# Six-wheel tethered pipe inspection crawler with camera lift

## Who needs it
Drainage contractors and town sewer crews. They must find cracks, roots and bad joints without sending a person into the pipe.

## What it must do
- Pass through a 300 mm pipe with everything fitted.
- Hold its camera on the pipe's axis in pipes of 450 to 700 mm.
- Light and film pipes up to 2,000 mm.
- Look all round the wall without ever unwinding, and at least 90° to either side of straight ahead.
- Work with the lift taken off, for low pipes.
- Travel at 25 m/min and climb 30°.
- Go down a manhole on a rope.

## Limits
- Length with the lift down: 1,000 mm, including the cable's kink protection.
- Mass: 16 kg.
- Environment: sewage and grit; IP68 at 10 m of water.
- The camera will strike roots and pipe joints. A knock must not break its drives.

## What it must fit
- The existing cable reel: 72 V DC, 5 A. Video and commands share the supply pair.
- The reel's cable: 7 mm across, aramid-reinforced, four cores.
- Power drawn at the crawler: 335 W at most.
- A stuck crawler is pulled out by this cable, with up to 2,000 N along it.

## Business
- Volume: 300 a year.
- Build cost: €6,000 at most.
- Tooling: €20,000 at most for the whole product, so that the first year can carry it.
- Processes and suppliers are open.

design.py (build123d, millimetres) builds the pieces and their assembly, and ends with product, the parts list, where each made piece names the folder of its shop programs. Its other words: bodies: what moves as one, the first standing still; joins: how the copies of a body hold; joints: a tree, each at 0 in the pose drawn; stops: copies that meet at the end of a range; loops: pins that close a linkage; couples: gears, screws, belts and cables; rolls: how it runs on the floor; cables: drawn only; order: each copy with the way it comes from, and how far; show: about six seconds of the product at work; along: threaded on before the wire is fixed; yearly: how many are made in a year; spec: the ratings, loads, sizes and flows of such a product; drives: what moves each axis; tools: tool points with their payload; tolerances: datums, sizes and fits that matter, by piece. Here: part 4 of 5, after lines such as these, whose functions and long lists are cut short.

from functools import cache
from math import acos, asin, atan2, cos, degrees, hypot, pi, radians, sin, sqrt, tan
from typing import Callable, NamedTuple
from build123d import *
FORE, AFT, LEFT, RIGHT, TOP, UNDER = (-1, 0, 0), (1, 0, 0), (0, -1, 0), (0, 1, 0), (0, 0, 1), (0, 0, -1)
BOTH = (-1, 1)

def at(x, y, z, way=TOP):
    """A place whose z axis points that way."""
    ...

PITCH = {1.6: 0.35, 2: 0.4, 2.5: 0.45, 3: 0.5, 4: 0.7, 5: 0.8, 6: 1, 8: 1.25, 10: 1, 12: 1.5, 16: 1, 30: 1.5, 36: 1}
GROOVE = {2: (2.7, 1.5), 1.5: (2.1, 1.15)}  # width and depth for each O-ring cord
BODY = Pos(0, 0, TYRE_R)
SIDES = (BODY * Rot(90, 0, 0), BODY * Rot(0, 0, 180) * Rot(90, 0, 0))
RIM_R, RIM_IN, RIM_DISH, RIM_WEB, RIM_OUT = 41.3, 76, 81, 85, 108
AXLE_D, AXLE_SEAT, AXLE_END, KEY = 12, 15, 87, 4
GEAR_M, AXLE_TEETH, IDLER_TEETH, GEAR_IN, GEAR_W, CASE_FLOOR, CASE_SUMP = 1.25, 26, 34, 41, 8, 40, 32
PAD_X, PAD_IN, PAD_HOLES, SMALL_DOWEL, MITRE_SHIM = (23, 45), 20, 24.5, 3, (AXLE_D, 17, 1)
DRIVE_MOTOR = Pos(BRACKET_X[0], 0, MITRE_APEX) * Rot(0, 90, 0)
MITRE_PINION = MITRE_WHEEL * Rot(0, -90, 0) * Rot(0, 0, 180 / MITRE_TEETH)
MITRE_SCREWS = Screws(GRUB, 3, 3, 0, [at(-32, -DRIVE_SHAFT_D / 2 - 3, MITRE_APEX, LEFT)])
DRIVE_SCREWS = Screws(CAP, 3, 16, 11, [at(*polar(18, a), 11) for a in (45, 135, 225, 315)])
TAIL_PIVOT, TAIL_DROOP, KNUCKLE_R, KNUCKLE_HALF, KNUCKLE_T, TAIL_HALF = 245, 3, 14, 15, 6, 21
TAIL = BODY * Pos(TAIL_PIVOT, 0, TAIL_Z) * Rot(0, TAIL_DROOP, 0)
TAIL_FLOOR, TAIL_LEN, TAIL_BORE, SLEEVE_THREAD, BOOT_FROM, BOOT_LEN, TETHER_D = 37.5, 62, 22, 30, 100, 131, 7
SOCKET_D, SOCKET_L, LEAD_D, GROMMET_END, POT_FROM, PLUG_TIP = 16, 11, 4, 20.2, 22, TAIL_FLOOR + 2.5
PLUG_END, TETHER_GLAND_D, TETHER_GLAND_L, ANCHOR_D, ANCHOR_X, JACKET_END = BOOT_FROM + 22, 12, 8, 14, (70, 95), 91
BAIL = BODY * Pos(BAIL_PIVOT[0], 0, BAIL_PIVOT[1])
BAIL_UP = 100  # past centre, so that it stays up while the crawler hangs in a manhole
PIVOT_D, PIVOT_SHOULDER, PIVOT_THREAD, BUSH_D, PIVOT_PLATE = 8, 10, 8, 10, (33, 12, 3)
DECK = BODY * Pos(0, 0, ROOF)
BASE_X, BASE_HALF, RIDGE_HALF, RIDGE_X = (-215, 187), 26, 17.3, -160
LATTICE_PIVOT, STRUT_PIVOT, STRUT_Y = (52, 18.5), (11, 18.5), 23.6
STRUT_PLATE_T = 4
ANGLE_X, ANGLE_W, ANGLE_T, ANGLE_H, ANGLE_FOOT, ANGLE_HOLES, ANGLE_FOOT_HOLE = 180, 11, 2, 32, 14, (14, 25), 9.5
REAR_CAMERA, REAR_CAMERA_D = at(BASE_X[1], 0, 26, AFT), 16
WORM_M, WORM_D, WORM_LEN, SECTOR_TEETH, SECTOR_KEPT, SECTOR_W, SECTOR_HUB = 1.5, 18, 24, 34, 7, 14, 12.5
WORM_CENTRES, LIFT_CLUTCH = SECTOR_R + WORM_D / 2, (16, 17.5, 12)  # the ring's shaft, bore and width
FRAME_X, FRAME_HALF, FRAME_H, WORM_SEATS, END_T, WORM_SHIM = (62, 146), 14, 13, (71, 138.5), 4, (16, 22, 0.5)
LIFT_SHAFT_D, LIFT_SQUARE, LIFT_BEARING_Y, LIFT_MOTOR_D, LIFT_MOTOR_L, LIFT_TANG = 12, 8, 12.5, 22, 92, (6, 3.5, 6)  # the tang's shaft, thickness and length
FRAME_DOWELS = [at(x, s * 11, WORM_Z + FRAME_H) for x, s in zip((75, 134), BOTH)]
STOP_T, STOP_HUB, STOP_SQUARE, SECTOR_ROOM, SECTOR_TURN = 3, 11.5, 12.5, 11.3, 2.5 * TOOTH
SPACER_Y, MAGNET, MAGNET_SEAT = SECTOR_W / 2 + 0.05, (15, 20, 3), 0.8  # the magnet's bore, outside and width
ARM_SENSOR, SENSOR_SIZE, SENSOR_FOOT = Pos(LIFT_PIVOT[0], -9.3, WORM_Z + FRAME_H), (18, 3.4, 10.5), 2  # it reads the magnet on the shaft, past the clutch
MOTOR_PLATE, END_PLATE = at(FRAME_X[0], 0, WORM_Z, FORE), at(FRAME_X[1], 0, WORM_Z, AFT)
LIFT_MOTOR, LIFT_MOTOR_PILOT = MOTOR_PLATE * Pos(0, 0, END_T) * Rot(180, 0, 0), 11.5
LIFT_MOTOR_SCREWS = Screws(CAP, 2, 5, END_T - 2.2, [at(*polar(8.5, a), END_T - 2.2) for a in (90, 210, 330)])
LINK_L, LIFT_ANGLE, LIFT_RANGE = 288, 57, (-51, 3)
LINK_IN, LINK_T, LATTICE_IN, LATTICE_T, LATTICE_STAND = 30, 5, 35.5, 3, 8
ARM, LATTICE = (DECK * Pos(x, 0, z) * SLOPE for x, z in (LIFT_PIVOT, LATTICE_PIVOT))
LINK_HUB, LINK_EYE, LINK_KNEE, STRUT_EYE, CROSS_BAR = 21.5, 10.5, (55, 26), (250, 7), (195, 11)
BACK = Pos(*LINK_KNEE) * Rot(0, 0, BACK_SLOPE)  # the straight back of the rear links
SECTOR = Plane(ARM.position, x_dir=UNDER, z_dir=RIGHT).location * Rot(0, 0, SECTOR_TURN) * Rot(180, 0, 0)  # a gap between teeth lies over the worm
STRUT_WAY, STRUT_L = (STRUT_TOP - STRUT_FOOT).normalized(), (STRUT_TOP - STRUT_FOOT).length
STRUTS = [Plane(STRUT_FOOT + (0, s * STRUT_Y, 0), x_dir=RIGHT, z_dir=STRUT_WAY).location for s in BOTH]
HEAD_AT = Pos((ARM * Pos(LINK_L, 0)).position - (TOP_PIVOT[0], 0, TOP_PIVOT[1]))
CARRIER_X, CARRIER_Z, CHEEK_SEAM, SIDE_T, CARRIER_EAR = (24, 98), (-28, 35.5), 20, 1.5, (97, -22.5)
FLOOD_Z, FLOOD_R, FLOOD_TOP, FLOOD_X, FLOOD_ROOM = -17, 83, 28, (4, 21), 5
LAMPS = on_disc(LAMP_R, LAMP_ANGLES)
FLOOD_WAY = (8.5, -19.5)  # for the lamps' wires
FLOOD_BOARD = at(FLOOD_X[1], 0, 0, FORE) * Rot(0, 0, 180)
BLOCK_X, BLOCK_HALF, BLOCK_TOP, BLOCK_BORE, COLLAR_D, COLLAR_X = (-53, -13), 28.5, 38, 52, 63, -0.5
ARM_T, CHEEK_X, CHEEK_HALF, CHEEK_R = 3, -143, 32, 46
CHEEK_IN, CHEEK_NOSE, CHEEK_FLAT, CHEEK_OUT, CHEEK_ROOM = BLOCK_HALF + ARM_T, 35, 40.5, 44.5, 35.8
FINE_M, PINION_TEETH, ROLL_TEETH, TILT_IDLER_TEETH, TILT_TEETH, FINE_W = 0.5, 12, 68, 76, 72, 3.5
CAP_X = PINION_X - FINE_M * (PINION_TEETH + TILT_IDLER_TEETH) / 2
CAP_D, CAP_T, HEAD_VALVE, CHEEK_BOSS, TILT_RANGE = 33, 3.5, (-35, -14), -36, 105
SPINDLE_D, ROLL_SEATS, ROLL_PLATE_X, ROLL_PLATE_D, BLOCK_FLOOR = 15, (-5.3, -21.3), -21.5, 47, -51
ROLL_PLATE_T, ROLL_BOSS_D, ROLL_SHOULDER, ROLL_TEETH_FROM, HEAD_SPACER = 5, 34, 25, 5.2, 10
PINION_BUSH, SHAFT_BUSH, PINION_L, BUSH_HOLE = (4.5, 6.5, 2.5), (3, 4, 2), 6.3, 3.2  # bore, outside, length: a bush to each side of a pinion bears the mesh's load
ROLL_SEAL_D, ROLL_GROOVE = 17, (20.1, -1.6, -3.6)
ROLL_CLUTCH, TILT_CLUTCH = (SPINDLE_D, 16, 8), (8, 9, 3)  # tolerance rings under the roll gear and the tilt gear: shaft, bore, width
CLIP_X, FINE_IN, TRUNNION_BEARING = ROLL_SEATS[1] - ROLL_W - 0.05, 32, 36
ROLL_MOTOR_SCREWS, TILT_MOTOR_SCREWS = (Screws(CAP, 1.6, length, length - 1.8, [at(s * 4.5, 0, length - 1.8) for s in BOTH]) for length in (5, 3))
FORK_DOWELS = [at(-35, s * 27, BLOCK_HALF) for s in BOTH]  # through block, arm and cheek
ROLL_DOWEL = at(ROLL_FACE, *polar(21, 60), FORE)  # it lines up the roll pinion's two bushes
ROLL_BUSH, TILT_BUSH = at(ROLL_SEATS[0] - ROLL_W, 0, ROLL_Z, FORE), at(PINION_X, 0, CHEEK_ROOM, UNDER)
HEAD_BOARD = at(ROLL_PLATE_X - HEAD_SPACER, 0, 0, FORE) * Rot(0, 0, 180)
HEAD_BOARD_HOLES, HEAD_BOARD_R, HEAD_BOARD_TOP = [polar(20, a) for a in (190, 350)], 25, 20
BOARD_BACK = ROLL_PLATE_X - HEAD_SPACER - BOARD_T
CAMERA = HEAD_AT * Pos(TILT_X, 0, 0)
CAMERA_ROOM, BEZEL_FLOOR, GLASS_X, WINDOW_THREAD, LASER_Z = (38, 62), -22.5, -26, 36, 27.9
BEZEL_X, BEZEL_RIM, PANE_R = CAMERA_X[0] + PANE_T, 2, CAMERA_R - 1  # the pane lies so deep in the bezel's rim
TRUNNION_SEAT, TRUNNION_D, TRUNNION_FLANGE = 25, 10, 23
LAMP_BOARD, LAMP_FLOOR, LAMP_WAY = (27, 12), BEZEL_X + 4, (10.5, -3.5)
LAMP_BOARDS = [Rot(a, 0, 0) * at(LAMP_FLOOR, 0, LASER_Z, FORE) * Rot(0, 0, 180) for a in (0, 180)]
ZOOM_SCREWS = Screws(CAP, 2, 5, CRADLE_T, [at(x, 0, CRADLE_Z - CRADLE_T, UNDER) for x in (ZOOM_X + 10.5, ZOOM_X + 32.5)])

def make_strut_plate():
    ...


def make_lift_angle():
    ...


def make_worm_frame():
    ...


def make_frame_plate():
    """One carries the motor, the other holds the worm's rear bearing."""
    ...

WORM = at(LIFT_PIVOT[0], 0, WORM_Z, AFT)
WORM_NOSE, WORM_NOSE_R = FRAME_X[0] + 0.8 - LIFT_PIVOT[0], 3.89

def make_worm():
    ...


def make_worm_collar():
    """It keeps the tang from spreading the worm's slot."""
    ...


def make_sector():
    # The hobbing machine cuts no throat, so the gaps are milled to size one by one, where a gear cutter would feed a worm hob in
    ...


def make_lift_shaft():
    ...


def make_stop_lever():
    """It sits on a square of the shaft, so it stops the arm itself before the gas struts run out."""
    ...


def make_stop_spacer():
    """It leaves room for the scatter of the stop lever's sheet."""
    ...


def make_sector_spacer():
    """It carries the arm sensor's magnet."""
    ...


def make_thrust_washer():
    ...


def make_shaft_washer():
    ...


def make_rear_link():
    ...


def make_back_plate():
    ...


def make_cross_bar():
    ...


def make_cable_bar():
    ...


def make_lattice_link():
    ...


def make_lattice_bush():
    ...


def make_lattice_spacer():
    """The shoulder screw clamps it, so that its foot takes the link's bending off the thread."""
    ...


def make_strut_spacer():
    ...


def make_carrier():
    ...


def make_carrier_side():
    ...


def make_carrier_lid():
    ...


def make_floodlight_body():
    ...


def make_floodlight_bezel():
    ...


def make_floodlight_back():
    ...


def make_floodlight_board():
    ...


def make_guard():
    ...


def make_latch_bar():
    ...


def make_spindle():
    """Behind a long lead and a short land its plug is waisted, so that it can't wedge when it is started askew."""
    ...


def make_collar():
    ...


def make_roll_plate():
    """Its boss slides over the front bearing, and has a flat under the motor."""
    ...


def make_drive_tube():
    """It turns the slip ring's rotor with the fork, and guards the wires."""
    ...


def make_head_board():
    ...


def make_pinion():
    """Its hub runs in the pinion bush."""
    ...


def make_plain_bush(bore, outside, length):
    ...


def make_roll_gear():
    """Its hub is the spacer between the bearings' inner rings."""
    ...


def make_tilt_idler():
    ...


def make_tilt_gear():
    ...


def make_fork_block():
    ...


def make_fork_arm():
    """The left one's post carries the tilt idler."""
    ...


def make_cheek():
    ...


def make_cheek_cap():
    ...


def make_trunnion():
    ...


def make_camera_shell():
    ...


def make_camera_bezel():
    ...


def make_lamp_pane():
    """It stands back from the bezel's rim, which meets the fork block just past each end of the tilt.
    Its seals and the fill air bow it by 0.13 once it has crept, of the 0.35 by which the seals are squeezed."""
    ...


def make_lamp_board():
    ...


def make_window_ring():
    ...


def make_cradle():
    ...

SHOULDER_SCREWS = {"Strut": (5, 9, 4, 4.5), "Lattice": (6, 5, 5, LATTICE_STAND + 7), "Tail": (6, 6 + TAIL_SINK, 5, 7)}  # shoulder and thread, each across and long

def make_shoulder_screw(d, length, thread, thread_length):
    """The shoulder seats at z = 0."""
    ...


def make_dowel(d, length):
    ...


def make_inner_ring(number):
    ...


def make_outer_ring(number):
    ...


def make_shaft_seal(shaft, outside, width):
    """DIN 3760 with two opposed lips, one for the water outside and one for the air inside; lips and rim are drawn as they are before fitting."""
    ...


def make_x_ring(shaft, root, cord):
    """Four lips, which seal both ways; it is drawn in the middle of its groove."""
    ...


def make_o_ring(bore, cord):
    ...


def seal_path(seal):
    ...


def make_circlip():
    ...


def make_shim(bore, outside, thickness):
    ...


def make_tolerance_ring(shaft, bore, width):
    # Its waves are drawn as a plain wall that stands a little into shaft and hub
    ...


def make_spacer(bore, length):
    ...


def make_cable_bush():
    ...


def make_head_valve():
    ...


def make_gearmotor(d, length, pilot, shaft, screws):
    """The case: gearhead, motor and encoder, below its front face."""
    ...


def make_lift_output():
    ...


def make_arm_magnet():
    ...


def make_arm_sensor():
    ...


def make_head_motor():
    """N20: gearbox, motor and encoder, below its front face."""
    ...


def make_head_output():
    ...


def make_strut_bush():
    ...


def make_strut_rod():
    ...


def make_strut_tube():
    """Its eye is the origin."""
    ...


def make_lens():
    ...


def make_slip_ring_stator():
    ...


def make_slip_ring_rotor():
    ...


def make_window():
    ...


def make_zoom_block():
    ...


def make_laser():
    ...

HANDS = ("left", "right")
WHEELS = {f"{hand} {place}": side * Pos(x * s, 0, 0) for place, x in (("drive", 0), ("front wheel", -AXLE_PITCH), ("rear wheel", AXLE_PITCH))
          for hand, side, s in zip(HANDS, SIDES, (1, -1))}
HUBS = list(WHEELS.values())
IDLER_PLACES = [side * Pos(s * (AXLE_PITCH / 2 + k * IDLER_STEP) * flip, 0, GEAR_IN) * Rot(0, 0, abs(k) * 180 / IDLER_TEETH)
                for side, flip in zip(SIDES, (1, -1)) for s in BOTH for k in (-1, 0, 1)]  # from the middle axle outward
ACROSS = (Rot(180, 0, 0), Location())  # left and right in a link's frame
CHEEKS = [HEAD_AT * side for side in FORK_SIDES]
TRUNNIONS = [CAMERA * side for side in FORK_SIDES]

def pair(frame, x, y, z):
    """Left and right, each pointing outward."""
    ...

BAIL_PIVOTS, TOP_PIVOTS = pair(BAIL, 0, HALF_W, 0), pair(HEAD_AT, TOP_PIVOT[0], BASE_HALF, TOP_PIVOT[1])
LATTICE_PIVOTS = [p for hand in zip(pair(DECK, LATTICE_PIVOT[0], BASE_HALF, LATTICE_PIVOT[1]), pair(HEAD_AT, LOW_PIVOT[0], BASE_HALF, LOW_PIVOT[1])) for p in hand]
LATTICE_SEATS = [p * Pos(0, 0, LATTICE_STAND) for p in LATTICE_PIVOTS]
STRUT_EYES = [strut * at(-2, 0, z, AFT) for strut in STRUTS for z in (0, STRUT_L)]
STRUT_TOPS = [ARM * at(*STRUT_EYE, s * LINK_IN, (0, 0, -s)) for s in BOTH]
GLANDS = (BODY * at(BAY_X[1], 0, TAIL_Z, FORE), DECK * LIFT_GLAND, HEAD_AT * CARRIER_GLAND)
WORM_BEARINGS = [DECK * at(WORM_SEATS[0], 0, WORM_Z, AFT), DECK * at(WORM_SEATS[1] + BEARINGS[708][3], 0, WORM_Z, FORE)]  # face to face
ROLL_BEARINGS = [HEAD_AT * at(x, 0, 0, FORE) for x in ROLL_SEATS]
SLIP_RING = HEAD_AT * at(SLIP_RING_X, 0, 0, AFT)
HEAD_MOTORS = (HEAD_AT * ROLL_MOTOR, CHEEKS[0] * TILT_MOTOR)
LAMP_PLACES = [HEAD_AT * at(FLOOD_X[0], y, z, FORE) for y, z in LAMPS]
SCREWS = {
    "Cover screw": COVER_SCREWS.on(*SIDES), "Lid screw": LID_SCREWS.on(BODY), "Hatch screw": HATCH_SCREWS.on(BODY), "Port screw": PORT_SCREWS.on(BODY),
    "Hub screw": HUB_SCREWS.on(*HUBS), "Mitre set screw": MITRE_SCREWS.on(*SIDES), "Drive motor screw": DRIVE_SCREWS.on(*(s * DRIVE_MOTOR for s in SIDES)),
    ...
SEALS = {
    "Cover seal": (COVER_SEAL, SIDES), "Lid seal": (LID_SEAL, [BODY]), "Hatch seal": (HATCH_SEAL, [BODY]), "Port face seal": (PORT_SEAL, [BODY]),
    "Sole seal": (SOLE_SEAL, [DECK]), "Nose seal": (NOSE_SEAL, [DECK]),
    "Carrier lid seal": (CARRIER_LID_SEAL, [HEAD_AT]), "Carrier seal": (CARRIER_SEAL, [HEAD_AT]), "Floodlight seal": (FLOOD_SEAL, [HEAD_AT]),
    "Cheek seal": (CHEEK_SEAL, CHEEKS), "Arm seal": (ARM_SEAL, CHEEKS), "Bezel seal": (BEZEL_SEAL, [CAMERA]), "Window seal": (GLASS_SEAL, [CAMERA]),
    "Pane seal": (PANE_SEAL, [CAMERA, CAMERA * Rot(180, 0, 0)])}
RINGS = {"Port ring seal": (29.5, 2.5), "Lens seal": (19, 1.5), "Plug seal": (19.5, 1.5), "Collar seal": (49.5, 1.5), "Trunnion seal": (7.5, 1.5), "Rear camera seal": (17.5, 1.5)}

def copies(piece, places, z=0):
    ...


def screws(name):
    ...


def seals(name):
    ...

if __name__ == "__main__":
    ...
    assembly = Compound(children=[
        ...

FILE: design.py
        DECK * REAR_CAMERA * Pos(0, 0, GROOVE[1.5][1] / 2) * make_o_ring(*RINGS["Rear camera seal"]),  # Rear camera seal-1
        *copies(make_strut_plate(), [DECK * Pos(0, y, 0) * Rot(90, 0, 0) for y in (-BASE_HALF, BASE_HALF + STRUT_PLATE_T)]),  # Strut plate
        *copies(make_lift_angle(), [DECK * Pos(ANGLE_X, s * BASE_HALF, 0) * Rot(0, 0, 90 - 90 * s) for s in BOTH]),  # Lift angle
        DECK * make_worm_frame(),  # Worm frame-1
        *copies(make_dowel(SMALL_DOWEL, 8), [DECK * p for p in FRAME_DOWELS], -5),  # Frame dowel
        *copies(make_frame_plate(), [DECK * MOTOR_PLATE, DECK * END_PLATE]),  # Frame plate
        DECK * LIFT_MOTOR * make_gearmotor(LIFT_MOTOR_D, LIFT_MOTOR_L, LIFT_MOTOR_PILOT, LIFT_TANG[0], LIFT_MOTOR_SCREWS),  # Lift motor-1
        DECK * LIFT_MOTOR * make_lift_output(),  # Lift motor shaft-1
        DECK * WORM * make_worm(),  # Worm-1
        DECK * WORM * Pos(0, 0, WORM_NOSE) * make_worm_collar(),  # Worm collar-1
        *copies(make_inner_ring(708), WORM_BEARINGS),  # Worm bearing inner
        *copies(make_outer_ring(708), WORM_BEARINGS),  # Worm bearing outer
        DECK * END_PLATE * Pos(0, 0, -WORM_SHIM[2]) * make_shim(*WORM_SHIM),  # Worm shim-1
        SECTOR * make_sector(),  # Sector-1
        ARM * make_lift_shaft(),  # Lift shaft-1
        ARM * Pos(0, 0, -LIFT_CLUTCH[2] / 2) * make_tolerance_ring(*LIFT_CLUTCH),  # Lift clutch ring-1
        ARM * Pos(0, 0, SPACER_Y) * make_stop_lever(),  # Stop lever-1
        ARM * Pos(0, 0, SPACER_Y + STOP_T) * make_stop_spacer(),  # Stop spacer-1
        ARM * ACROSS[0] * Pos(0, 0, SPACER_Y) * make_sector_spacer(),  # Sector spacer-1
        ARM * ACROSS[0] * Pos(0, 0, SPACER_Y + MAGNET_SEAT) * make_arm_magnet(),  # Arm magnet-1
        DECK * ARM_SENSOR * make_arm_sensor(),  # Arm sensor-1
        *copies(make_inner_ring(6901), [ARM * p for p in ACROSS], LIFT_BEARING_Y),  # Lift bearing inner
        *copies(make_outer_ring(6901), [ARM * p for p in ACROSS], LIFT_BEARING_Y),  # Lift bearing outer
        *copies(make_shaft_seal(LIFT_SHAFT_D, 24, 7), [ARM * p for p in ACROSS], BASE_HALF - 7),  # Lift seal
        *copies(make_thrust_washer(), [ARM * p for p in ACROSS], BASE_HALF + 0.1),  # Thrust washer
        *copies(make_shaft_washer(), [ARM * p for p in ACROSS], LINK_IN + LINK_T),  # Shaft washer
        *copies(make_rear_link(), [ARM * Pos(0, 0, s * (LINK_IN + LINK_T / 2)) for s in BOTH]),  # Rear link
        ARM * BACK * make_back_plate(),  # Back plate-1
        ARM * Pos(*CROSS_BAR) * make_cross_bar(),  # Cross bar-1
        *copies(make_lattice_link(), [LATTICE * Pos(0, 0, s * (LATTICE_IN + LATTICE_T / 2)) for s in BOTH]),  # Lattice link
        *copies(make_lattice_spacer(), LATTICE_PIVOTS),  # Lattice spacer
        *copies(make_lattice_bush(), LATTICE_SEATS),  # Lattice bush
        *copies(make_shoulder_screw(*SHOULDER_SCREWS["Lattice"]), LATTICE_SEATS),  # Lattice shoulder screw
        *copies(make_strut_rod(), STRUTS),  # Gas strut rod
        *copies(make_strut_tube(), STRUTS, STRUT_L),  # Gas strut tube
        *copies(make_strut_bush(), STRUT_EYES),  # Strut bush
        *copies(make_strut_spacer(), STRUT_TOPS),  # Strut spacer
        *copies(make_shoulder_screw(*SHOULDER_SCREWS["Strut"]), pair(DECK, STRUT_PIVOT[0], 21, STRUT_PIVOT[1]) + STRUT_TOPS),  # Strut shoulder screw

        HEAD_AT * make_carrier(),  # Carrier-1
        *copies(make_carrier_side(), [HEAD_AT * Pos(0, y, 0) * Rot(90, 0, 0) for y in (SIDE_T - BASE_HALF, BASE_HALF)]),  # Carrier side
        HEAD_AT * at(CARRIER_EAR[0], 0, CARRIER_EAR[1], RIGHT) * make_cable_bar(),  # Cable bar-1
        HEAD_AT * make_carrier_lid(),  # Carrier lid-1
        HEAD_AT * make_floodlight_back(),  # Floodlight back-1
        HEAD_AT * at(FLOOD_X[1], *FLOOD_WAY, AFT) * make_cable_bush(),  # Cable bush-1
        HEAD_AT * FLOOD_BOARD * make_floodlight_board(),  # Floodlight board-1
        HEAD_AT * make_floodlight_body(),  # Floodlight body-1
        *copies(make_lens(), LAMP_PLACES),  # Lens
        *copies(make_o_ring(*RINGS["Lens seal"]), LAMP_PLACES, -2.6),  # Lens seal
        HEAD_AT * make_floodlight_bezel(),  # Floodlight bezel-1
        HEAD_AT * make_guard(),  # Guard-1
        HEAD_AT * make_latch_bar(),  # Latch bar-1

        HEAD_AT * make_spindle(),  # Spindle-1
        SLIP_RING * make_slip_ring_stator(),  # Slip ring stator-1
        SLIP_RING * make_slip_ring_rotor(),  # Slip ring rotor-1

        HEAD_AT * at(BOARD_BACK, 0, 0, AFT) * make_drive_tube(),  # Drive tube-1
        HEAD_AT * at(ROLL_SEATS[1] + 0.5, 0, 0, AFT) * make_tolerance_ring(*ROLL_CLUTCH),  # Roll clutch ring-1
        HEAD_AT * at(ROLL_SEATS[1], 0, 0, AFT) * Rot(0, 0, 180 / ROLL_TEETH) * make_roll_gear(),  # Roll gear-1
        HEAD_AT * at(CLIP_X, 0, 0, FORE) * make_circlip(),  # Circlip-1
        *copies(make_inner_ring(6902), ROLL_BEARINGS),  # Roll bearing inner
        *copies(make_outer_ring(6902), ROLL_BEARINGS),  # Roll bearing outer
        HEAD_AT * at(sum(ROLL_GROOVE[1:]) / 2, 0, 0, AFT) * make_x_ring(ROLL_SEAL_D, ROLL_GROOVE[0], 1.78),  # Roll seal-1
        HEAD_AT * make_collar(),  # Collar-1
        HEAD_AT * at(BLOCK_X[1] - 2.5, 0, 0, AFT) * make_o_ring(*RINGS["Collar seal"]),  # Collar seal-1
        HEAD_AT * ROLL_DOWEL * Pos(0, 0, -5) * make_dowel(2, 10),  # Roll dowel-1
        HEAD_AT * make_roll_plate(),  # Roll plate-1
        *copies(make_head_motor(), HEAD_MOTORS),  # Head motor
        *copies(make_head_output(), HEAD_MOTORS),  # Head motor shaft
        *copies(make_pinion(), [HEAD_MOTORS[0] * Pos(0, 0, ROLL_SEATS[1] + ROLL_TEETH_FROM - ROLL_PLATE_X), HEAD_MOTORS[1] * Pos(0, 0, FINE_IN - BLOCK_HALF)]),  # Pinion
        *copies(make_plain_bush(*PINION_BUSH), [HEAD_AT * ROLL_BUSH, CHEEKS[0] * TILT_BUSH], -PINION_BUSH[2]),  # Pinion bush
        *copies(make_plain_bush(*SHAFT_BUSH), HEAD_MOTORS, ARM_T - SHAFT_BUSH[2]),  # Shaft bush
        HEAD_AT * HEAD_BOARD * make_head_board(),  # Head board-1
        *copies(make_spacer(2.7, HEAD_SPACER), [HEAD_AT * HEAD_BOARD * Pos(x, y) for x, y in HEAD_BOARD_HOLES], -HEAD_SPACER),  # Head board spacer
        HEAD_AT * make_fork_block(),  # Fork block-1
        *copies(make_dowel(2, 10), [side * p for side in CHEEKS for p in FORK_DOWELS], -5),  # Fork dowel
        *copies(make_fork_arm(), CHEEKS),  # Fork arm
        *copies(make_cheek(), CHEEKS),  # Cheek
        *copies(make_cheek_cap(), [side * Pos(CAP_X, 0) for side in CHEEKS], CHEEK_FLAT),  # Cheek cap
        *copies(make_head_valve(), [side * Pos(*HEAD_VALVE) for side in CHEEKS], CHEEK_FLAT),  # Head valve
        CHEEKS[0] * Pos(CAP_X, 0, FINE_IN) * Rot(0, 0, 180 / TILT_IDLER_TEETH) * make_tilt_idler(),  # Tilt idler-1
        TRUNNIONS[0] * Pos(0, 0, FINE_IN) * make_tilt_gear(),  # Tilt gear-1
        TRUNNIONS[0] * Pos(0, 0, FINE_IN + 0.25) * make_tolerance_ring(*TILT_CLUTCH),  # Tilt clutch ring-1
        *copies(make_trunnion(), TRUNNIONS),  # Trunnion
        *copies(make_o_ring(*RINGS["Trunnion seal"]), [side * Pos(0, 0, z) for side in TRUNNIONS for z in (TRUNNION_SEAT - 2.5, BLOCK_HALF + ARM_T / 2)]),  # Trunnion seal
        *copies(make_inner_ring(686), TRUNNIONS, TRUNNION_BEARING),  # Tilt bearing inner
        *copies(make_outer_ring(686), TRUNNIONS, TRUNNION_BEARING),  # Tilt bearing outer

        CAMERA * make_camera_shell(),  # Camera shell-1
        CAMERA * make_camera_bezel(),  # Camera bezel-1
        CAMERA * make_lamp_pane(),  # Lamp pane-1
        *copies(make_lamp_board(), [CAMERA * p for p in LAMP_BOARDS]),  # Lamp board
        *copies(make_laser(), [CAMERA * p for p in LAMP_BOARDS], LAMP_FLOOR - BEZEL_FLOOR),  # Laser
        CAMERA * at(GLASS_X, 0, 0, FORE) * make_window(),  # Window-1
        CAMERA * make_window_ring(),  # Window ring-1
        CAMERA * make_cradle(),  # Cradle-1
        CAMERA * make_zoom_block(),  # Zoom camera-1

        *seals("Cover seal"),  # Cover seal
        seals("Lid seal")[0],  # Lid seal-1
        seals("Hatch seal")[0],  # Hatch seal-1
        seals("Port face seal")[0],  # Port face seal-1
        seals("Sole seal")[0],  # Sole seal-1
        seals("Nose seal")[0],  # Nose seal-1
        seals("Carrier lid seal")[0],  # Carrier lid seal-1
        seals("Carrier seal")[0],  # Carrier seal-1
        seals("Floodlight seal")[0],  # Floodlight seal-1
        *seals("Cheek seal"),  # Cheek seal
        *seals("Arm seal"),  # Arm seal
        seals("Bezel seal")[0],  # Bezel seal-1
        seals("Window seal")[0],  # Window seal-1
        *seals("Pane seal"),  # Pane seal

        *screws("Cover screw"),  # Cover screw
        *screws("Lid screw"),  # Lid screw
        *screws("Hatch screw"),  # Hatch screw
        *screws("Port screw"),  # Port screw
        *screws("Hub screw"),  # Hub screw
        *screws("Mitre set screw"),  # Mitre set screw
        *screws("Drive motor screw"),  # Drive motor screw
        *screws("Bracket screw"),  # Bracket screw
        *screws("Tray screw"),  # Tray screw
        *screws("Ledge screw"),  # Ledge screw
        *screws("Main board screw"),  # Main board screw
        *screws("Module screw"),  # Module screw
        screws("Resistor screw")[0],  # Resistor screw-1
        *screws("Insert screw"),  # Insert screw
        screws("Port lock screw")[0],  # Port lock screw-1
        *screws("Pivot plate screw"),  # Pivot plate screw
        *screws("Knuckle screw"),  # Knuckle screw
        *screws("Foot screw"),  # Foot screw
        *screws("Foot bolt"),  # Foot bolt
        *screws("Sole screw"),  # Sole screw
        *screws("Nose screw"),  # Nose screw
        screws("Way plug")[0],  # Way plug-1
        *screws("Strut plate screw"),  # Strut plate screw
        *screws("Angle screw"),  # Angle screw
        *screws("Angle foot screw"),  # Angle foot screw
        *screws("Frame screw"),  # Frame screw
        *screws("Frame plate screw"),  # Frame plate screw
        *screws("Lift motor screw"),  # Lift motor screw
        *screws("Arm sensor screw"),  # Arm sensor screw
        *screws("Back plate screw"),  # Back plate screw
        *screws("Cross bar screw"),  # Cross bar screw
        *screws("Shaft screw"),  # Shaft screw
        *screws("Carrier lid screw"),  # Carrier lid screw
        *screws("Ear screw"),  # Ear screw
        *screws("Floodlight screw"),  # Floodlight screw
        *screws("Floodlight back screw"),  # Floodlight back screw
        *screws("Floodlight mount screw"),  # Floodlight mount screw
        *screws("Latch bar screw"),  # Latch bar screw
        screws("Lock screw")[0],  # Lock screw-1
        *screws("Roll motor screw"),  # Roll motor screw
        *screws("Tilt motor screw"),  # Tilt motor screw
        *screws("Collar screw"),  # Collar screw
        *screws("Roll plate screw"),  # Roll plate screw
        *screws("Head board screw"),  # Head board screw
        *screws("Cheek screw"),  # Cheek screw
        *screws("Cheek nose screw"),  # Cheek nose screw
        *screws("Cap screw"),  # Cap screw
        *screws("Trunnion screw"),  # Trunnion screw
        *screws("Bezel screw"),  # Bezel screw
        *screws("Pane screw"),  # Pane screw
        *screws("Cradle screw"),  # Cradle screw
        *screws("Zoom screw"),  # Zoom screw
    ])


# ======== The product

def xyz(place):
    return [round(v, 3) for v in place.position]


def axis_of(place):
    return [round(v, 5) for v in Plane(place).z_dir]


def of(names, *numbers):
    """Copies by number, of each of the pieces named."""
    return [f"{name}-{n}" for name in names.split(", ") for n in numbers or (1,)]


def first(names, count):
    return of(names, *range(1, count + 1))


def share(names, i=0, parts=1):
    """Sets of screws, or the i-th of so many like parts of each."""
    counts = {name: len(SCREWS[name].places) // parts for name in names.split(", ")}
    return [copy for name, count in counts.items() for copy in of(name, *range(i * count + 1, (i + 1) * count + 1))]


def thread(male, d, place, start, end):
    return {"male": male, "d": d, "pitch": PITCH[d], "from": xyz(place * Pos(0, 0, start)), "to": xyz(place * Pos(0, 0, end))}


def threads_for(screws, spare=1.5):
    return [thread(False, screws.d, p, -screws.grip, -screws.length - spare) for p in screws.places]


def blind(d, places, engaged):
    return [thread(False, d, p, 0, -engaged - 1.5 * PITCH[d]) for p in places]


ORIGIN = Location()
ALU, SHEET_ALU, STAINLESS, GEAR_STEEL, ACETAL = "aluminium 6061-T6", "aluminium 5052-H32", "stainless steel 316", "case-hardening steel 16MnCr5", "acetal (POM)"
CHAMPAGNE, BLACK, ORANGE, SILVER = "#b3ab99 anodised aluminium", "#1d1d1f anodised aluminium", "#e08a45 anodised aluminium", "aluminium"
MADE = {
    (ALU, CHAMPAGNE): "Chassis, Lid, Hatch, Side cover, Lift base, Nose block, Carrier, Carrier lid, Floodlight body, Floodlight bezel, Floodlight back, Latch bar, Tail knuckle",
    (ALU, SILVER): "Motor bracket, Tray, Rim, Sole, Worm frame, Frame plate, Roll plate, Camera bezel, Sector spacer, Stop spacer, Drive tube",
    (ALU, BLACK): "Rear link, Cross bar, Collar, Camera shell",
    (ALU, ORANGE): "Fork block, Fork arm, Cheek",
    (SHEET_ALU, BLACK): "Back plate",
    (SHEET_ALU, CHAMPAGNE): "Carrier side",
    (SHEET_ALU, SILVER): "Cradle",
    (STAINLESS, "stainless steel"): "Port ring, Idler pin, Hub, Short wheel screw, Long wheel screw, Tail link, Tether plug, Bail, Pivot plate, Pivot bolt, Strut plate, Lift angle, "
                                    "Shaft washer, Lattice link, Lattice spacer, Cable bar, Guard, Trunnion, Window ring, Anchor cone",
    ("stainless steel 420", "stainless steel"): "Axle, Drive axle, Lift shaft, Spindle",
    (GEAR_STEEL, "steel"): "Axle gear, Idler gear, Worm",
    ("phosphor bronze", "bronze"): "Sector, Tilt idler, Pinion bush",
    ("brass C360", "nickel"): "Plug sleeve",
    ("alloy steel 42CrMo4", "steel"): "Pinion, Stop lever, Worm collar",
    ("brass C360", "brass"): "Roll gear, Tilt gear",
    (ACETAL, "black plastic"): "Grit shield, Bail bush, Pivot bush, Lattice bush, Thrust washer, Strut spacer, Cheek cap",
    ("PC", "clear"): "Lamp pane",
    ("rubber NR", "#333335 rubber"): "Tyre",
    ("rubber CR", "black rubber"): "Boot",
    ("FR4", "green"): "Main board, Head board, Floodlight board, Lamp board"}
THREADS = {
    "Axle": blind(5, [at(0, 0, AXLE_END)], 8), "Drive axle": blind(5, [at(0, 0, AXLE_END)], 8),
    "Short wheel screw": [thread(True, 5, ORIGIN, -1.6, -8)], "Long wheel screw": [thread(True, 5, ORIGIN, -1.6, -8)],
    "Pivot bolt": [thread(True, 6, ORIGIN, -2, -PIVOT_THREAD)],
    "Chassis": blind(6, [BODY.inverse() * p for p in BAIL_PIVOTS], PIVOT_THREAD), "Carrier": blind(6, [HEAD_AT.inverse() * p for p in TOP_PIVOTS], PIVOT_THREAD),
    "Tail link": blind(SLEEVE_THREAD, [at(TAIL_LEN, 0, 0, AFT)], 7), "Plug sleeve": [thread(True, SLEEVE_THREAD, at(TAIL_LEN, 0, 0, AFT), -1, -7)],
    "Camera bezel": [thread(False, WINDOW_THREAD, at(0, 0, 0, AFT), BEZEL_X, GLASS_X - 1.7)], "Window ring": [thread(True, WINDOW_THREAD, at(0, 0, 0, AFT), BEZEL_X, GLASS_X - 4.2)]}


def bought(name, material, finish, grams, *threads):
    return {"bought": name, "material": material, "finish": finish, "grams": grams, **({"threads": list(threads)} if threads else {})}


def shoulder_screw(kind):
    d, length, size, thread_length = SHOULDER_SCREWS[kind]
    return bought(f"socket shoulder screw {d} x {length}, thread M{size} x {thread_length} with locking patch, A4", STAINLESS, "stainless steel", round(d * d * (length + 12) / 130), thread(True, size, ORIGIN, 0, -thread_length))


def tolerance_ring(sizes, slip, grams):
    return bought("tolerance ring {} x {} x {}, as a slip clutch for {} N m".format(*sizes, slip), "stainless spring steel 301", "stainless steel", grams) | {"flexible": True}


DRIVE_UNIT = "planetary gear motor 42 mm, brushed 24 V 75 W, 81:1, with encoder"
LIFT_UNIT = "planetary gear motor 22 mm, brushed 24 V 20 W, high-power gearhead 157:1, 3 N m, with encoder"
HEAD_UNIT = "N20 spur gear motor 12 x 10, brushed 12 V 1.5 W, 380:1, 0.25 N m, with encoder"
STRUT_UNIT = "gas strut 4/12, 100 stroke, 40 N, stainless"  # the pair gives 7 to 8 N m, which leaves the worm 3 N m at most
SLIP_UNIT = "capsule slip ring 12.5 mm, 12 ways, 2 A, for 100 Mbit Ethernet"
WORM_BEARING = "angular contact ball bearing 708, 8 x 22 x 7, 25 degrees"
PORT_UNIT = "19 poles, 3 A, flange 26.5 with clocking peg and vent"
TETHER_UNIT = "4 poles, 125 V 8 A, keyed"
SEALING = {"Way plug": "sealing patch", "Port lock screw": "sealing ring under its head"}
pieces = {name: {"folder": name.lower().replace(" ", "_"), "material": material, "finish": finish, **({"threads": THREADS[name]} if name in THREADS else {})}
          for (material, finish), names in MADE.items() for name in names.split(", ")}
pieces |= {name: {"bought": f"{s.standard} M{s.d}x{s.length} with {SEALING.get(name, 'locking patch')}", "finish": "stainless steel"} for name, s in SCREWS.items()}
pieces |= {name: bought(f"O-ring {seal_path(seal).length / pi - seal.cord:.0f} x {seal.cord} NBR", "rubber NBR", "black rubber", round(seal_path(seal).length * seal.cord ** 2 / 1000, 1))
           for name, (seal, _) in SEALS.items()}
pieces |= {name: {"bought": f"ORING {bore}x{cord}", "material": "rubber NBR"} for name, (bore, cord) in RINGS.items()}
pieces |= {f"{name} bearing {ring_}": {"bought": f"BEARING {number}"} for ring_ in ("inner", "outer")
           for name, number in (("Chassis", 6001), ("Cover", 6902), ("Idler", 608), ("Pinion", 6803), ("Lift", 6901), ("Roll", 6902), ("Tilt", 686))}
pieces |= {f"{kind} shoulder screw": shoulder_screw(kind) for kind in SHOULDER_SCREWS}
pieces |= {
    "Dowel": {"bought": "ISO2338 4x10"}, "Bracket dowel": {"bought": "ISO2338 3x8"}, "Frame dowel": {"bought": "ISO2338 3x8"}, "Fork dowel": {"bought": "ISO2338 2x10"},
    "Roll dowel": {"bought": "ISO2338 2x10"}, "Shaft bush": bought("sintered bronze plain bearing 3 x 4 x 2, oiled", "sintered bronze", "bronze", 0.1),
    "Gland": {"bought": "GLAND M10", "finish": "nickel"}, "Buffer": {"bought": "FOOT 11x2"},
    "Worm bearing inner": bought(WORM_BEARING, "bearing steel 100Cr6", "steel", 4), "Worm bearing outer": bought(WORM_BEARING, "bearing steel 100Cr6", "steel", 8),
    "Gear key": bought("DIN 6885 B key 4 x 4 x 8", "steel C45", "steel", 1), "Wheel key": bought("DIN 6885 A key 4 x 4 x 12 A4", STAINLESS, "stainless steel", 1.4),
    "Mitre key": bought("DIN 6885 B key 4 x 4 x 12", "steel C45", "steel", 1.5),
    "Circlip": bought("spiral retaining ring without lugs, for shaft 15, 1 thick", "spring steel", "blackened steel", 0.5) | {"flexible": True},
    "Mitre circlip": bought("DIN 471 circlip 12 x 1", "spring steel", "blackened steel", 0.5) | {"flexible": True},
    "Mitre shim": bought("shim ring 12 x 17 x 1, chosen to set the backlash", "steel DC01", "steel", 0.9),
    "Worm shim": bought("DIN 988 shim ring 16 x 22 x 0.5, chosen to set the end play", "steel DC01", "steel", 0.7),
    "Lift clutch ring": tolerance_ring(LIFT_CLUTCH, 25, 2), "Roll clutch ring": tolerance_ring(ROLL_CLUTCH, 1.1, 0.3), "Tilt clutch ring": tolerance_ring(TILT_CLUTCH, 1.4, 0.1),
    "Arm magnet": bought("neodymium ring magnet 20 x 15 x 3, magnetised across its diameter", "neodymium", "nickel", 3.1),
    "Arm sensor": bought("absolute magnetic angle encoder, read head for a ring magnet's side, 3.3 V, PWM output", "PBT-GF30", "black plastic", 0.8),
    "Axle seal": bought("lip seal 15 x 24 x 7 FKM, two opposed lips, for 5 bar", "rubber FKM", "black rubber", 4),
    "Lift seal": bought("lip seal 12 x 24 x 7 FKM, two opposed lips, for 5 bar", "rubber FKM", "black rubber", 4),
    "Roll seal": bought("X-ring rotary seal 17.17 x 1.78 FKM", "rubber FKM", "black rubber", 0.3),
    "Main board spacer": bought("spacer 3.2 x 5.5 x 3", "brass C360", "brass", 0.4), "Head board spacer": bought("spacer 2.7 x 5 x 10", "brass C360", "brass", 1.2),
    "Contact insert": bought(f"spring contact insert, {PORT_UNIT}", "PBT-GF30", "black plastic", 6), "Pad insert": bought(f"pad contact insert with guide pin, {PORT_UNIT}", "PBT-GF30", "black plastic", 5),
    "Tail socket": bought(f"connector with pins M16 x 1, {TETHER_UNIT}, IP68", "brass C360", "nickel", 12, thread(True, SOCKET_D, ORIGIN, 0, -8)),
    "Plug insert": bought(f"connector insert with shrouded sockets, {TETHER_UNIT}", "PBT-GF30", "black plastic", 4),
    "Potting": bought("polyurethane potting resin", "TPU", "black plastic", 1.5),
    "Anchor resin": bought("epoxy socketing resin", "resin", "grey plastic", 1.6),
    "Tether gland": bought("cable gland M12 x 1.5 with O-ring, for cables of 5 to 8, IP68 to 10 bar", "brass C360", "nickel", 18, thread(True, TETHER_GLAND_D, ORIGIN, 0, -TETHER_GLAND_L)),
    "Brake resistor": bought("power resistor TO-247, 10 ohms, 100 W", "bakelite", "black plastic", 5),
    "Fill valve": bought("air fill valve M8 with sealing ring and cap", STAINLESS, "stainless steel", 9, thread(True, 8, ORIGIN, 0, -8)),
    "Head valve": bought("air fill valve M6 with sealing ring and slotted cap", STAINLESS, "stainless steel", 3, thread(True, 6, ORIGIN, 0, -4)),
    "Mitre gear": bought("mitre gear module 2, 20 teeth, case-hardened, 17 N m, bore 12 with keyway", GEAR_STEEL, "steel", 70),
    "Mitre pinion": bought("mitre gear module 2, 20 teeth, case-hardened, 17 N m, bore 10 with keyway, hub ground to 17 k5", GEAR_STEEL, "steel", 80,
                           thread(False, MITRE_SCREWS.d, MITRE_PINION.inverse() * MITRE_SCREWS.places[0], 0.3, -3)),
    "Drive motor": bought(DRIVE_UNIT, "steel C45", "steel", 720, *threads_for(DRIVE_SCREWS)), "Drive motor shaft": bought(DRIVE_UNIT, "steel C45", "steel", 30),
    "Lift motor": bought(LIFT_UNIT, "steel C45", "steel", 170, *threads_for(LIFT_MOTOR_SCREWS)), "Lift motor shaft": bought(LIFT_UNIT, "steel C45", "steel", 4.5),
    "Head motor": bought(HEAD_UNIT, "steel C45", "steel", 11, *threads_for(ROLL_MOTOR_SCREWS)), "Head motor shaft": bought(HEAD_UNIT, "steel C45", "steel", 1),
    "Gas strut rod": bought(STRUT_UNIT, STAINLESS, "chrome", 14), "Gas strut tube": bought(STRUT_UNIT, STAINLESS, "black paint", 45),
    "Strut bush": bought("polymer plain bearing 5 x 6 x 4", ACETAL, "black plastic", 0.1), "Cable bush": bought("cable bush 5 x 3.2 x 3 EPDM", "rubber EPDM", "black rubber", 0.1),
    "Slip ring stator": bought(SLIP_UNIT, "PC", "black plastic", 5), "Slip ring rotor": bought(SLIP_UNIT, "PC", "black plastic", 2),
    "Converter": bought("DC-DC converter, quarter brick, 43 to 110 V in, 24 V 16.7 A out, isolated, fused", ALU, "black plastic", 70),
    "Terminal block": bought("spring terminal block, 20 poles, 3 A, adhesive base", "PA6", "grey plastic", 10),
    "Grommet": bought("cable grommet 9 x 4 x 6 EPDM", "rubber EPDM", "black rubber", 0.4),
    "Modem": bought("power-line modem module with two Ethernet ports and a serial port, 12 V 3 W", "ABS", "black plastic", 25),
    "Rear camera": bought("reversing camera M16 x 1, 2 MP, Ethernet, 12 V 1 W, with LEDs, IP68", STAINLESS, "stainless steel", 22, thread(True, REAR_CAMERA_D, ORIGIN, 0, -8)),
    "Zoom camera": bought("zoom camera block 10x, 2 MP, Ethernet, 12 V 3 W", "ABS", "black plastic", 75, *threads_for(ZOOM_SCREWS)),
    "Laser": bought("laser module 6 x 10.5, 650 nm, 3.3 V 1 mW", "brass C360", "brass", 2),
    "Lens": bought("LED collimator lens 22 mm, 30 degrees", "PC", "clear", 2.5), "Window": bought("toughened glass window 34 x 3 with heating film, 12 V 1 W", "glass", "clear", 7)}

SIDE_WHEELS = [(1, 3, 5), (2, 4, 6)]
bodies, joints, couples, joins = {"frame": ["Chassis-1"]}, [], [], []


def hinge(name, on, moves, place, axis, **more):
    joints.append({"name": name, "type": "hinge", "on": on, "moves": moves, "at": xyz(place), "axis": list(axis), **more})


def couple(follows, drive, ratio, follower, driver, **more):
    couples.append({"follows": follows, "drive": drive, "ratio": ratio, "between": [follower, driver], **more})


def join(how, these, those):
    joins.extend([a, b, how] for a, b in zip(these, those if len(those) > 1 else those * len(these)))


def axle(n):
    return f"Drive axle-{n}" if n <= 2 else f"Axle-{n - 2}"


def wheel_screw_of(n):
    return f"Short wheel screw-{n}" if n <= 2 else f"Long wheel screw-{n - 2}"


for n, (name, place) in enumerate(WHEELS.items(), 1):
    body = name.replace("drive", "middle wheel")
    bodies[body] = [axle(n), wheel_screw_of(n), *of("Axle gear, Gear key, Wheel key, Chassis bearing inner, Cover bearing inner, Hub, Rim, Tyre", n), *share("Hub screw", n - 1, 6)]
    hinge(name, "frame", body, place * Pos(0, 0, RIM_WEB), RIGHT)
    join("press", of("Chassis bearing inner, Cover bearing inner", n), [axle(n)])
    join("press", of("Axle seal, Grit shield", n), of("Side cover", 2 - n % 2))
    join("overmould", of("Tyre", n), of("Rim", n))
for i, hand in enumerate(HANDS):
    bodies[f"{hand} middle wheel"] += of("Mitre key, Mitre gear, Mitre shim, Mitre circlip", i + 1)
    bodies[f"{hand} motor shaft"] = of("Drive motor shaft, Mitre pinion, Mitre set screw, Pinion bearing inner", i + 1)
    hinge(f"{hand} motor", "frame", f"{hand} motor shaft", SIDES[i] * DRIVE_MOTOR, AFT)
    couple(f"{hand} motor", f"{hand} drive", -1, *of("Mitre pinion, Mitre gear", i + 1))
    for j, end in enumerate(("front", "rear")):
        driver, gear, teeth = f"{hand} drive", f"Axle gear-{i + 1}", AXLE_TEETH
        for k in range(3):
            n, name = 6 * i + 3 * j + k + 1, f"{hand} {end} idler {k + 1}"
            bodies[name] = of("Idler gear, Idler bearing outer", n)
            hinge(name, "frame", name, IDLER_PLACES[n - 1] * Pos(0, 0, GEAR_W / 2), RIGHT)
            couple(name, driver, -teeth / IDLER_TEETH, f"Idler gear-{n}", gear)
            driver, gear, teeth = name, f"Idler gear-{n}", IDLER_TEETH
        couple(f"{hand} {end} wheel", driver, -IDLER_TEETH / AXLE_TEETH, f"Axle gear-{3 + 2 * j + i}", gear)

bodies |= {
    "rear links": [*of("Sector, Lift shaft, Lift clutch ring, Stop lever, Stop spacer, Sector spacer, Arm magnet, Back plate, Cross bar"),
                   *first("Rear link, Pivot bush, Lift bearing inner, Thrust washer, Shaft washer, Strut spacer", 2),
                   *of("Strut shoulder screw", 3, 4), *share("Back plate screw, Cross bar screw, Shaft screw")],
    "worm": [*of("Worm, Worm collar, Lift motor shaft"), *first("Worm bearing inner", 2)],
    "carrier": [*of("Carrier, Cable bar, Carrier lid, Carrier lid seal, Carrier seal, Floodlight back, Floodlight board, Floodlight body, Floodlight seal, Floodlight bezel, Guard, "
                    "Latch bar, Spindle, Slip ring stator, Roll gear, Roll clutch ring, Circlip, Cable bush"), *first("Carrier side, Roll bearing inner", 2), *first("Lens, Lens seal", len(LAMPS)),
                *of("Contact insert, Pad insert, Port ring seal", 2), *of("Pivot bolt", 3, 4), *of("Lattice shoulder screw, Lattice spacer", 2, 4), "Gland-3", *share("Insert screw", 1, 2),
                *share("Carrier lid screw, Ear screw, Floodlight screw, Floodlight back screw, Floodlight mount screw, Latch bar screw, Lock screw")],
    "fork": [*of("Collar, Collar seal, Roll seal, Roll dowel, Roll plate, Head board, Slip ring rotor, Drive tube, Fork block"), *first("Fork dowel", 4),
             *first("Roll bearing outer, Head motor, Pinion bush, Shaft bush, Head board spacer, Fork arm, Arm seal, Cheek, Cheek seal, Cheek cap, Head valve, Tilt bearing outer", 2),
             *share("Roll motor screw, Tilt motor screw, Collar screw, Roll plate screw, Head board screw, Cheek screw, Cheek nose screw, Cap screw")],
    "roll pinion": of("Pinion, Head motor shaft", 1), "tilt pinion": of("Pinion, Head motor shaft", 2), "tilt idler": ["Tilt idler-1"],
    "camera": [*of("Camera shell, Camera bezel, Bezel seal, Lamp pane, Window, Window seal, Window ring, Cradle, Zoom camera, Tilt gear, Tilt clutch ring"),
               *first("Lamp board, Laser, Pane seal, Trunnion, Tilt bearing inner", 2), *first("Trunnion seal", 4), *share("Trunnion screw, Bezel screw, Pane screw, Cradle screw, Zoom screw")],
    "tail": of("Tail link, Grommet, Potting, Tail socket, Plug insert, Tether plug, Anchor cone, Anchor resin, Tether gland, Plug seal, Plug sleeve, Boot"),
    "bail": ["Bail-1", *first("Bail bush", 2)]}
loops = []
hinge("lift", "frame", "rear links", ARM, RIGHT, range=list(LIFT_RANGE))
hinge("worm", "frame", "worm", DECK * WORM, AFT)
hinge("carrier pivot", "rear links", "carrier", ARM * Pos(LINK_L, 0), RIGHT)
for i, hand in enumerate(HANDS):
    bodies |= {f"{hand} lattice": [f"Lattice link-{i + 1}", *of("Lattice bush", 2 * i + 1, 2 * i + 2)],
               f"{hand} strut rod": of("Gas strut rod", i + 1) + of("Strut bush", 2 * i + 1), f"{hand} strut tube": of("Gas strut tube", i + 1) + of("Strut bush", 2 * i + 2)}
    hinge(f"{hand} lattice", "frame", f"{hand} lattice", LATTICE_SEATS[2 * i] * Pos(0, 0, 3), RIGHT)
    hinge(f"{hand} strut foot", "frame", f"{hand} strut rod", STRUTS[i], RIGHT)
    joints.append({"name": f"{hand} strut", "type": "slide", "on": f"{hand} strut rod", "moves": f"{hand} strut tube", "at": xyz(STRUTS[i] * Pos(0, 0, 110)), "axis": axis_of(STRUTS[i])})
    loops += [{"between": [f"{hand} lattice", "carrier"], "at": xyz(LATTICE_SEATS[2 * i + 1] * Pos(0, 0, 3)), "axis": list(RIGHT)},
              {"between": [f"{hand} strut tube", "rear links"], "at": xyz(STRUTS[i] * Pos(0, 0, STRUT_L)), "axis": list(RIGHT)}]
hinge("head rotation", "carrier", "fork", ROLL_BEARINGS[1], AFT)
hinge("roll pinion", "fork", "roll pinion", HEAD_MOTORS[0], AFT)
hinge("head tilt", "fork", "camera", CAMERA, RIGHT, range=[-TILT_RANGE, TILT_RANGE])
hinge("tilt idler", "fork", "tilt idler", CHEEKS[0] * Pos(CAP_X, 0, FINE_IN + FINE_W / 2), RIGHT)
hinge("tilt pinion", "fork", "tilt pinion", HEAD_MOTORS[1], RIGHT)
hinge("bail", "frame", "bail", BAIL, LEFT, range=[0, BAIL_UP], after={"lift": LIFT_RANGE[0]}, holds_by="hand")
hinge("tail", "frame", "tail", TAIL, LEFT, range=[0, 90 + TAIL_DROOP], after={"lift": LIFT_RANGE[0], "bail": BAIL_UP}, holds_by="hand")
couple("worm", "lift", SECTOR_TEETH, "Worm-1", "Sector-1")
couple("roll pinion", "head rotation", ROLL_TEETH / PINION_TEETH, "Pinion-1", "Roll gear-1")
couple("tilt idler", "head tilt", -TILT_TEETH / TILT_IDLER_TEETH, "Tilt idler-1", "Tilt gear-1")
couple("tilt pinion", "tilt idler", -TILT_IDLER_TEETH / PINION_TEETH, "Pinion-2", "Tilt idler-1")

join("press", first("Idler pin", 12) + first("Dowel, Bracket dowel", 4), ["Chassis-1"])
join("press", first("Idler bearing inner", 12), first("Idler pin", 12))
join("press", first("Idler bearing outer", 12), first("Idler gear", 12))
join("press", first("Pinion bearing inner", 2), first("Mitre pinion", 2))
join("press", first("Worm bearing inner", 2), ["Worm-1"])
join("glue", of("Worm collar"), of("Worm"))
join("press", first("Frame dowel", 2), ["Worm frame-1"])
join("press", first("Lift bearing inner", 2), ["Lift shaft-1"])
join("press", first("Lift seal", 2), ["Lift base-1"])
join("press", first("Bail bush, Pivot bush", 2), ["Bail-1", "Bail-1", *first("Rear link", 2)])
join("press", first("Lattice bush", 4), of("Lattice link", 1, 1, 2, 2))
join("press", first("Roll bearing inner", 2), ["Spindle-1"])
join("press", of("Roll bearing outer, Roll dowel"), of("Collar"))
join("press", first("Pinion bush, Shaft bush", 2), of("Collar, Cheek, Roll plate, Fork arm"))
join("press", first("Tilt bearing inner", 2), first("Trunnion", 2))
join("press", first("Fork dowel", 4), ["Fork block-1"])
join("press", 2 * of("Lift clutch ring, Roll clutch ring, Tilt clutch ring"), of("Lift shaft, Spindle, Trunnion, Sector, Roll gear, Tilt gear"))
join("glue", first("Pinion", 2), first("Head motor shaft", 2))
join("press", of("Boot, Grommet, Cable bush"), of("Tether plug, Tail link, Floodlight back"))
join("glue", of("Potting, Plug insert, Anchor cone, Anchor resin"), of("Tail link, Tether plug, Tether plug, Anchor cone"))
join("press", of("Strut bush", 1, 3, 2, 4), first("Gas strut rod, Gas strut tube", 2))
join("snap", ["Circlip-1", *first("Mitre circlip", 2)], ["Spindle-1", *first("Drive axle", 2)])
join("glue", first("Buffer", 4), ["Lift base-1"])
join("glue", of("Terminal block, Sector spacer, Arm magnet"), of("Sole, Lift shaft, Sector spacer"))
join("glue", of("Floodlight board, Slip ring stator, Slip ring rotor, Drive tube"), of("Floodlight back, Spindle, Drive tube, Head board"))
join("glue", first("Lamp board, Laser", 2), ["Camera bezel-1"])


def put(names, way=None, travel=40):
    return [{"put": names, **({"from": [round(v, 5) for v in way], "travel": travel} if way else {})}]


def along(names, *moves):
    return [{"put": names, "path": [list(move) for move in moves]}]


def drive_in(names, i=0, parts=1):
    """Screws, one step for each way that they point."""
    steps = []
    for name in names.split(", "):
        ways = {}
        for copy in share(name, i, parts):
            ways.setdefault(tuple(axis_of(SCREWS[name].places[int(copy.split("-")[-1]) - 1])), []).append(copy)
        steps += [step for way, these in ways.items() for step in put(these, way, SCREWS[name].length + 10)]
    return steps


def aside(name, *steps):
    """A group that is built on the bench."""
    return [{"group": name, "steps": [step for some in steps for step in some]}]


def bearing(name, n):
    return of(f"{name} bearing inner, {name} bearing outer", n)


OUT = (LEFT, RIGHT)
TAIL_WAY, LINK_BACK = axis_of(TAIL * at(0, 0, 0, AFT)), axis_of(ARM * BACK * at(0, 0, 0, RIGHT))
order = put(["Chassis-1"]) + put(first("Bracket dowel", 4), UNDER, 55)
for i, out in enumerate(OUT):
    order += put(of("Dowel", 2 * i + 1, 2 * i + 2), out, 15)
    for n in SIDE_WHEELS[i]:
        order += aside(f"axle {n}", put([axle(n)]), put(of("Gear key", n), axis_of(HUBS[n - 1] * at(0, 0, 0, AFT)), 10), put(of("Axle gear", n), OUT[1 - i], 40),
                       put(bearing("Chassis", n), OUT[1 - i], 30), put(bearing("Cover", n), out, 40))
        order += put([f"@axle {n}"], out, 45)
for i, out in enumerate(OUT):
    inward = Vector(out) * -16
    order += along(of("Mitre shim", i + 1), inward, Vector(UNDER) * 55) + along(of("Mitre key", i + 1), inward, Vector(UNDER) * 45)
    order += along(of("Mitre gear", i + 1), inward, Vector(UNDER) * 60) + along(of("Mitre circlip", i + 1), inward, Vector(UNDER) * 55)
for i, out in enumerate(OUT):
    ahead, back = (FORE, AFT)[i], (AFT, FORE)[i]
    order += aside(f"drive {i + 1}", put(of("Motor bracket", i + 1)), put(of("Drive motor, Drive motor shaft", i + 1), ahead, 30), drive_in("Drive motor screw", i, 2),
                   aside(f"pinion {i + 1}", put(of("Mitre pinion", i + 1)), put(bearing("Pinion", i + 1), ahead, 15)), put([f"@pinion {i + 1}"], back, 25), drive_in("Mitre set screw", i, 2))
    order += along([f"@drive {i + 1}"], Vector(ahead) * 8, Vector(UNDER) * 65) + drive_in("Bracket screw", i, 2)
for i, out in enumerate(OUT):
    for n in range(6 * i + 1, 6 * i + 7):
        order += aside(f"idler {n}", put(of("Idler gear", n)), put(bearing("Idler", n), out, 12), put(of("Idler pin", n), out, 22)) + put([f"@idler {n}"], out, 25)
    order += put(of("Cover seal", i + 1), out, 10)
    order += aside(f"cover {i + 1}", put(of("Side cover", i + 1)), put(of("Axle seal", *SIDE_WHEELS[i]), out, 14), put(of("Grit shield", *SIDE_WHEELS[i]), out, 8))
    order += put([f"@cover {i + 1}"], out, 45) + drive_in("Cover screw", i, 2)
order += (along(["Gland-1"], (-12, 0, 0), (0, 0, -60)) + put(["Contact insert-1"], FORE) + drive_in("Insert screw", 0, 4)
          + put(["Port ring seal-1", "Port face seal-1"], FORE, 10) + put(of("Port ring"), FORE, 10) + drive_in("Port screw") + put(of("Fill valve"), AFT, 15)
          + put(of("Tail knuckle"), AFT, 10) + drive_in("Knuckle screw")
          + aside("tail link", put(of("Tail link")), put(of("Grommet"), Vector(TAIL_WAY) * -1, 35), [{"put": of("Potting"), "in_place": "poured"}], put(of("Tail socket"), TAIL_WAY, 45))
          + put(["@tail link"], TAIL_WAY, 35) + put(["Tail shoulder screw-1"], LEFT, 18) + put(["Tail shoulder screw-2"], RIGHT, 18)
          + aside("tray", put(of("Tray")), put(of("Brake resistor"), UNDER, 10), drive_in("Resistor screw")) + put(["@tray"], TOP) + drive_in("Tray screw, Ledge screw")
          + put(of("Modem, Converter"), TOP) + drive_in("Module screw") + put(first("Main board spacer", 4), TOP) + put(of("Main board"), TOP) + drive_in("Main board screw")
          + put(of("Hatch seal"), UNDER, 10) + put(of("Hatch"), UNDER, 10) + drive_in("Hatch screw") + put(of("Lid seal"), TOP, 15) + put(of("Lid"), TOP, 20) + drive_in("Lid screw")
          + put(["Pivot plate-1"], LEFT, 10) + put(["Pivot plate-2"], RIGHT, 10) + drive_in("Pivot plate screw")
          + aside("bail", put(of("Bail")), put(["Bail bush-1"], RIGHT, 12), put(["Bail bush-2"], LEFT, 12)) + put(["@bail"], TOP)
          + put(["Pivot bolt-1"], LEFT, 22) + put(["Pivot bolt-2"], RIGHT, 22))
# The sector needs no clocking at the press: the first run to the top stop does that.
order += aside("lift base", put(of("Lift base")), put(of("Sector"), UNDER, 70), put(of("Stop lever"), UNDER, 70),
               aside("lift shaft", put(of("Lift shaft")), put(of("Lift clutch ring"), LEFT, 45)), put(["@lift shaft"], LEFT, 70),
               aside("magnet", put(of("Sector spacer")), put(of("Arm magnet"), LEFT, 10)), put(["@magnet"], LEFT, 30), put(of("Stop spacer"), RIGHT, 30),
               *(put(names, out, 30) for n, out in enumerate(OUT, 1) for names in (bearing("Lift", n), of("Lift seal", n))),
               aside("worm drive", put(of("Worm frame")), put(first("Frame dowel", 2), TOP, 10), put(of("Arm sensor"), TOP, 10), drive_in("Arm sensor screw"),
                     aside("worm", put(of("Worm")), put(bearing("Worm", 1), FORE, 20), put(of("Worm collar"), FORE, 12), put(bearing("Worm", 2), AFT, 10)), put(["@worm"], AFT, 88),
                     put(of("Worm shim"), AFT, 10), put(["Frame plate-2"], AFT, 10), drive_in("Frame plate screw", 1, 2),
                     aside("lift motor", put(["Frame plate-1"]), put(of("Lift motor, Lift motor shaft"), FORE, 18), drive_in("Lift motor screw")), put(["@lift motor"], FORE, 18),
                     drive_in("Frame plate screw", 0, 2)), put(["@worm drive"], UNDER), drive_in("Frame screw"),
               aside("rear camera", put(of("Rear camera")), put(of("Rear camera seal"), FORE, 25)), put(["@rear camera"], AFT, 28), put(["Gland-2"], axis_of(GLANDS[1]), 12),
               aside("nose", put(of("Nose block")), put(["Pad insert-1"], AFT, 14), drive_in("Insert screw", 1, 4), put(of("Nose seal"), TOP, 8)), put(["@nose"], UNDER, 20),
               drive_in("Nose screw, Way plug"), put(first("Buffer", 4), TOP, 8),
               put(of("Sole seal"), UNDER, 3), aside("sole", put(of("Sole")), put(of("Terminal block"), TOP, 10)), along(["@sole"], (0, 0, -12.5), (25, 0, 0), (0, 0, -20)), drive_in("Sole screw"))

order += along(["@lift base"], (-26, 0, 0), (0, 0, 90)) + drive_in("Foot screw, Port lock screw") + along(["Foot bolt-1"], (0, 0, 11), (0, -15, 0)) + along(["Foot bolt-2"], (0, 0, 11), (0, 15, 0))
order += put(first("Lift angle", 2), TOP) + drive_in("Angle screw, Angle foot screw")
order += aside("carrier", put(of("Carrier")), put(["Contact insert-2"], FORE), drive_in("Insert screw", 2, 4), put(["Gland-3"], AFT, 20), put(of("Carrier lid seal"), TOP, 8), put(of("Carrier lid"), TOP, 8),
               drive_in("Carrier lid screw"), put(of("Carrier seal"), FORE, 8), put(of("Floodlight back"), FORE, 8), drive_in("Floodlight mount screw"),
               put(of("Cable bush"), FORE, 8), put(of("Floodlight board"), FORE, 8),
               aside("floodlight", put(of("Floodlight body")), put(first("Lens seal", len(LAMPS)), FORE, 8), put(first("Lens", len(LAMPS)), FORE, 18), put(of("Floodlight bezel"), FORE, 8),
                     drive_in("Floodlight screw"), put(["Floodlight seal-1", "Port ring seal-2"], AFT, 8)), put(["@floodlight"], FORE, 12), drive_in("Floodlight back screw"),
               put(of("Guard"), TOP, 10), put(of("Latch bar"), TOP), drive_in("Latch bar screw"),
               put(["Carrier side-1"], LEFT, 10), put(["Carrier side-2"], RIGHT, 10), put(of("Cable bar"), UNDER, 15), drive_in("Ear screw"))
for i, out in enumerate(OUT):
    inward = OUT[1 - i]
    order += put(of("Thrust washer", i + 1), out, 15)
    strut = aside(f"strut {i + 1}", put(of("Gas strut rod, Gas strut tube", i + 1)), put(of("Strut bush", 2 * i + 1, 2 * i + 2), out, 8))
    order += aside(f"rear link {i + 1}", put(of("Rear link", i + 1)), put(of("Pivot bush", i + 1), inward, 12), put(of("Strut spacer", i + 1), inward, 8),
                   strut, put([f"@strut {i + 1}"], inward, 15), put(of("Strut shoulder screw", i + 3), inward, 18))
    order += put([f"@rear link {i + 1}"], out, 25) + put(of("Shaft washer", i + 1), out, 8) + drive_in("Shaft screw", i, 2)
    order += put(of("Strut plate", i + 1), out, 10) + drive_in("Strut plate screw", i, 2) + put(of("Strut shoulder screw", i + 1), out, 18)
order += put(of("Cross bar"), LINK_BACK, 25) + drive_in("Cross bar screw") + put(of("Back plate"), LINK_BACK, 15) + drive_in("Back plate screw") + put(["@carrier"], FORE, 70)
for i, out in enumerate(OUT):
    order += put(of("Pivot bolt", i + 3), out, 22) + put(of("Lattice spacer", 2 * i + 1, 2 * i + 2), out, 12)
    order += aside(f"lattice {i + 1}", put(of("Lattice link", i + 1)), put(of("Lattice bush", 2 * i + 1, 2 * i + 2), OUT[1 - i], 8))
    order += put([f"@lattice {i + 1}"], out, 20) + put(of("Lattice shoulder screw", 2 * i + 1, 2 * i + 2), out, 25)
# The right trunnion comes with the camera's lead threaded through it. The roll unit goes in last, once the leads are plugged into its board outside the block.
camera_steps = aside("camera", put(of("Camera shell")),
                     *(aside(f"trunnion {n}", put(of("Trunnion", n)), put(of("Trunnion seal", 2 * n - 1), OUT[2 - n], 8), put(of("Trunnion seal", 2 * n), out, 15))
                       + put([f"@trunnion {n}"], out, 12) + drive_in("Trunnion screw", n - 1, 2) for n, out in enumerate(OUT, 1)),
                     aside("bezel", put(of("Camera bezel")), put(first("Laser", 2), FORE, 18), put(first("Lamp board", 2), FORE, 8),
                           aside("zoom", put(of("Cradle")), put(of("Zoom camera"), TOP, 10), drive_in("Zoom screw")), put(["@zoom"], AFT, 20), drive_in("Cradle screw"),
                           put(of("Bezel seal"), AFT, 50)), put(["@bezel"], FORE, 50), drive_in("Bezel screw"),
                     put(first("Pane seal", 2), FORE, 8), put(of("Lamp pane"), FORE, 8), drive_in("Pane screw"),
                     put(of("Window seal"), FORE, 15), put(of("Window"), FORE, 15), put(of("Window ring"), FORE, 15))
roll_steps = aside("roll unit", put(of("Collar")), put(of("Pinion bush, Roll dowel"), FORE, 12), put(of("Roll seal"), AFT, 8), put(of("Spindle"), AFT, 38), put(bearing("Roll", 1), FORE, 30),
                   put(of("Roll clutch ring"), FORE, 24), put(of("Roll gear"), FORE, 24), put(bearing("Roll", 2), FORE, 14), put(of("Circlip"), FORE, 6),
                   aside("roll motor", put(of("Roll plate")), put(["Shaft bush-1"], AFT, 8), put(of("Head motor, Head motor shaft", 1), FORE, 22), drive_in("Roll motor screw"),
                         put(["Pinion-1"], AFT, 8)),
                   put(["@roll motor"], FORE, 25), drive_in("Roll plate screw"), aside("slip ring", put(of("Slip ring stator, Slip ring rotor")), put(of("Drive tube"), FORE, 8)),
                   put(["@slip ring"], AFT, 78), put(["Pad insert-2"], AFT, 14), drive_in("Insert screw", 3, 4),
                   put(first("Head board spacer", 2), FORE, 35), put(of("Head board"), FORE, 35), drive_in("Head board screw"), put(of("Collar seal"), FORE, 45))
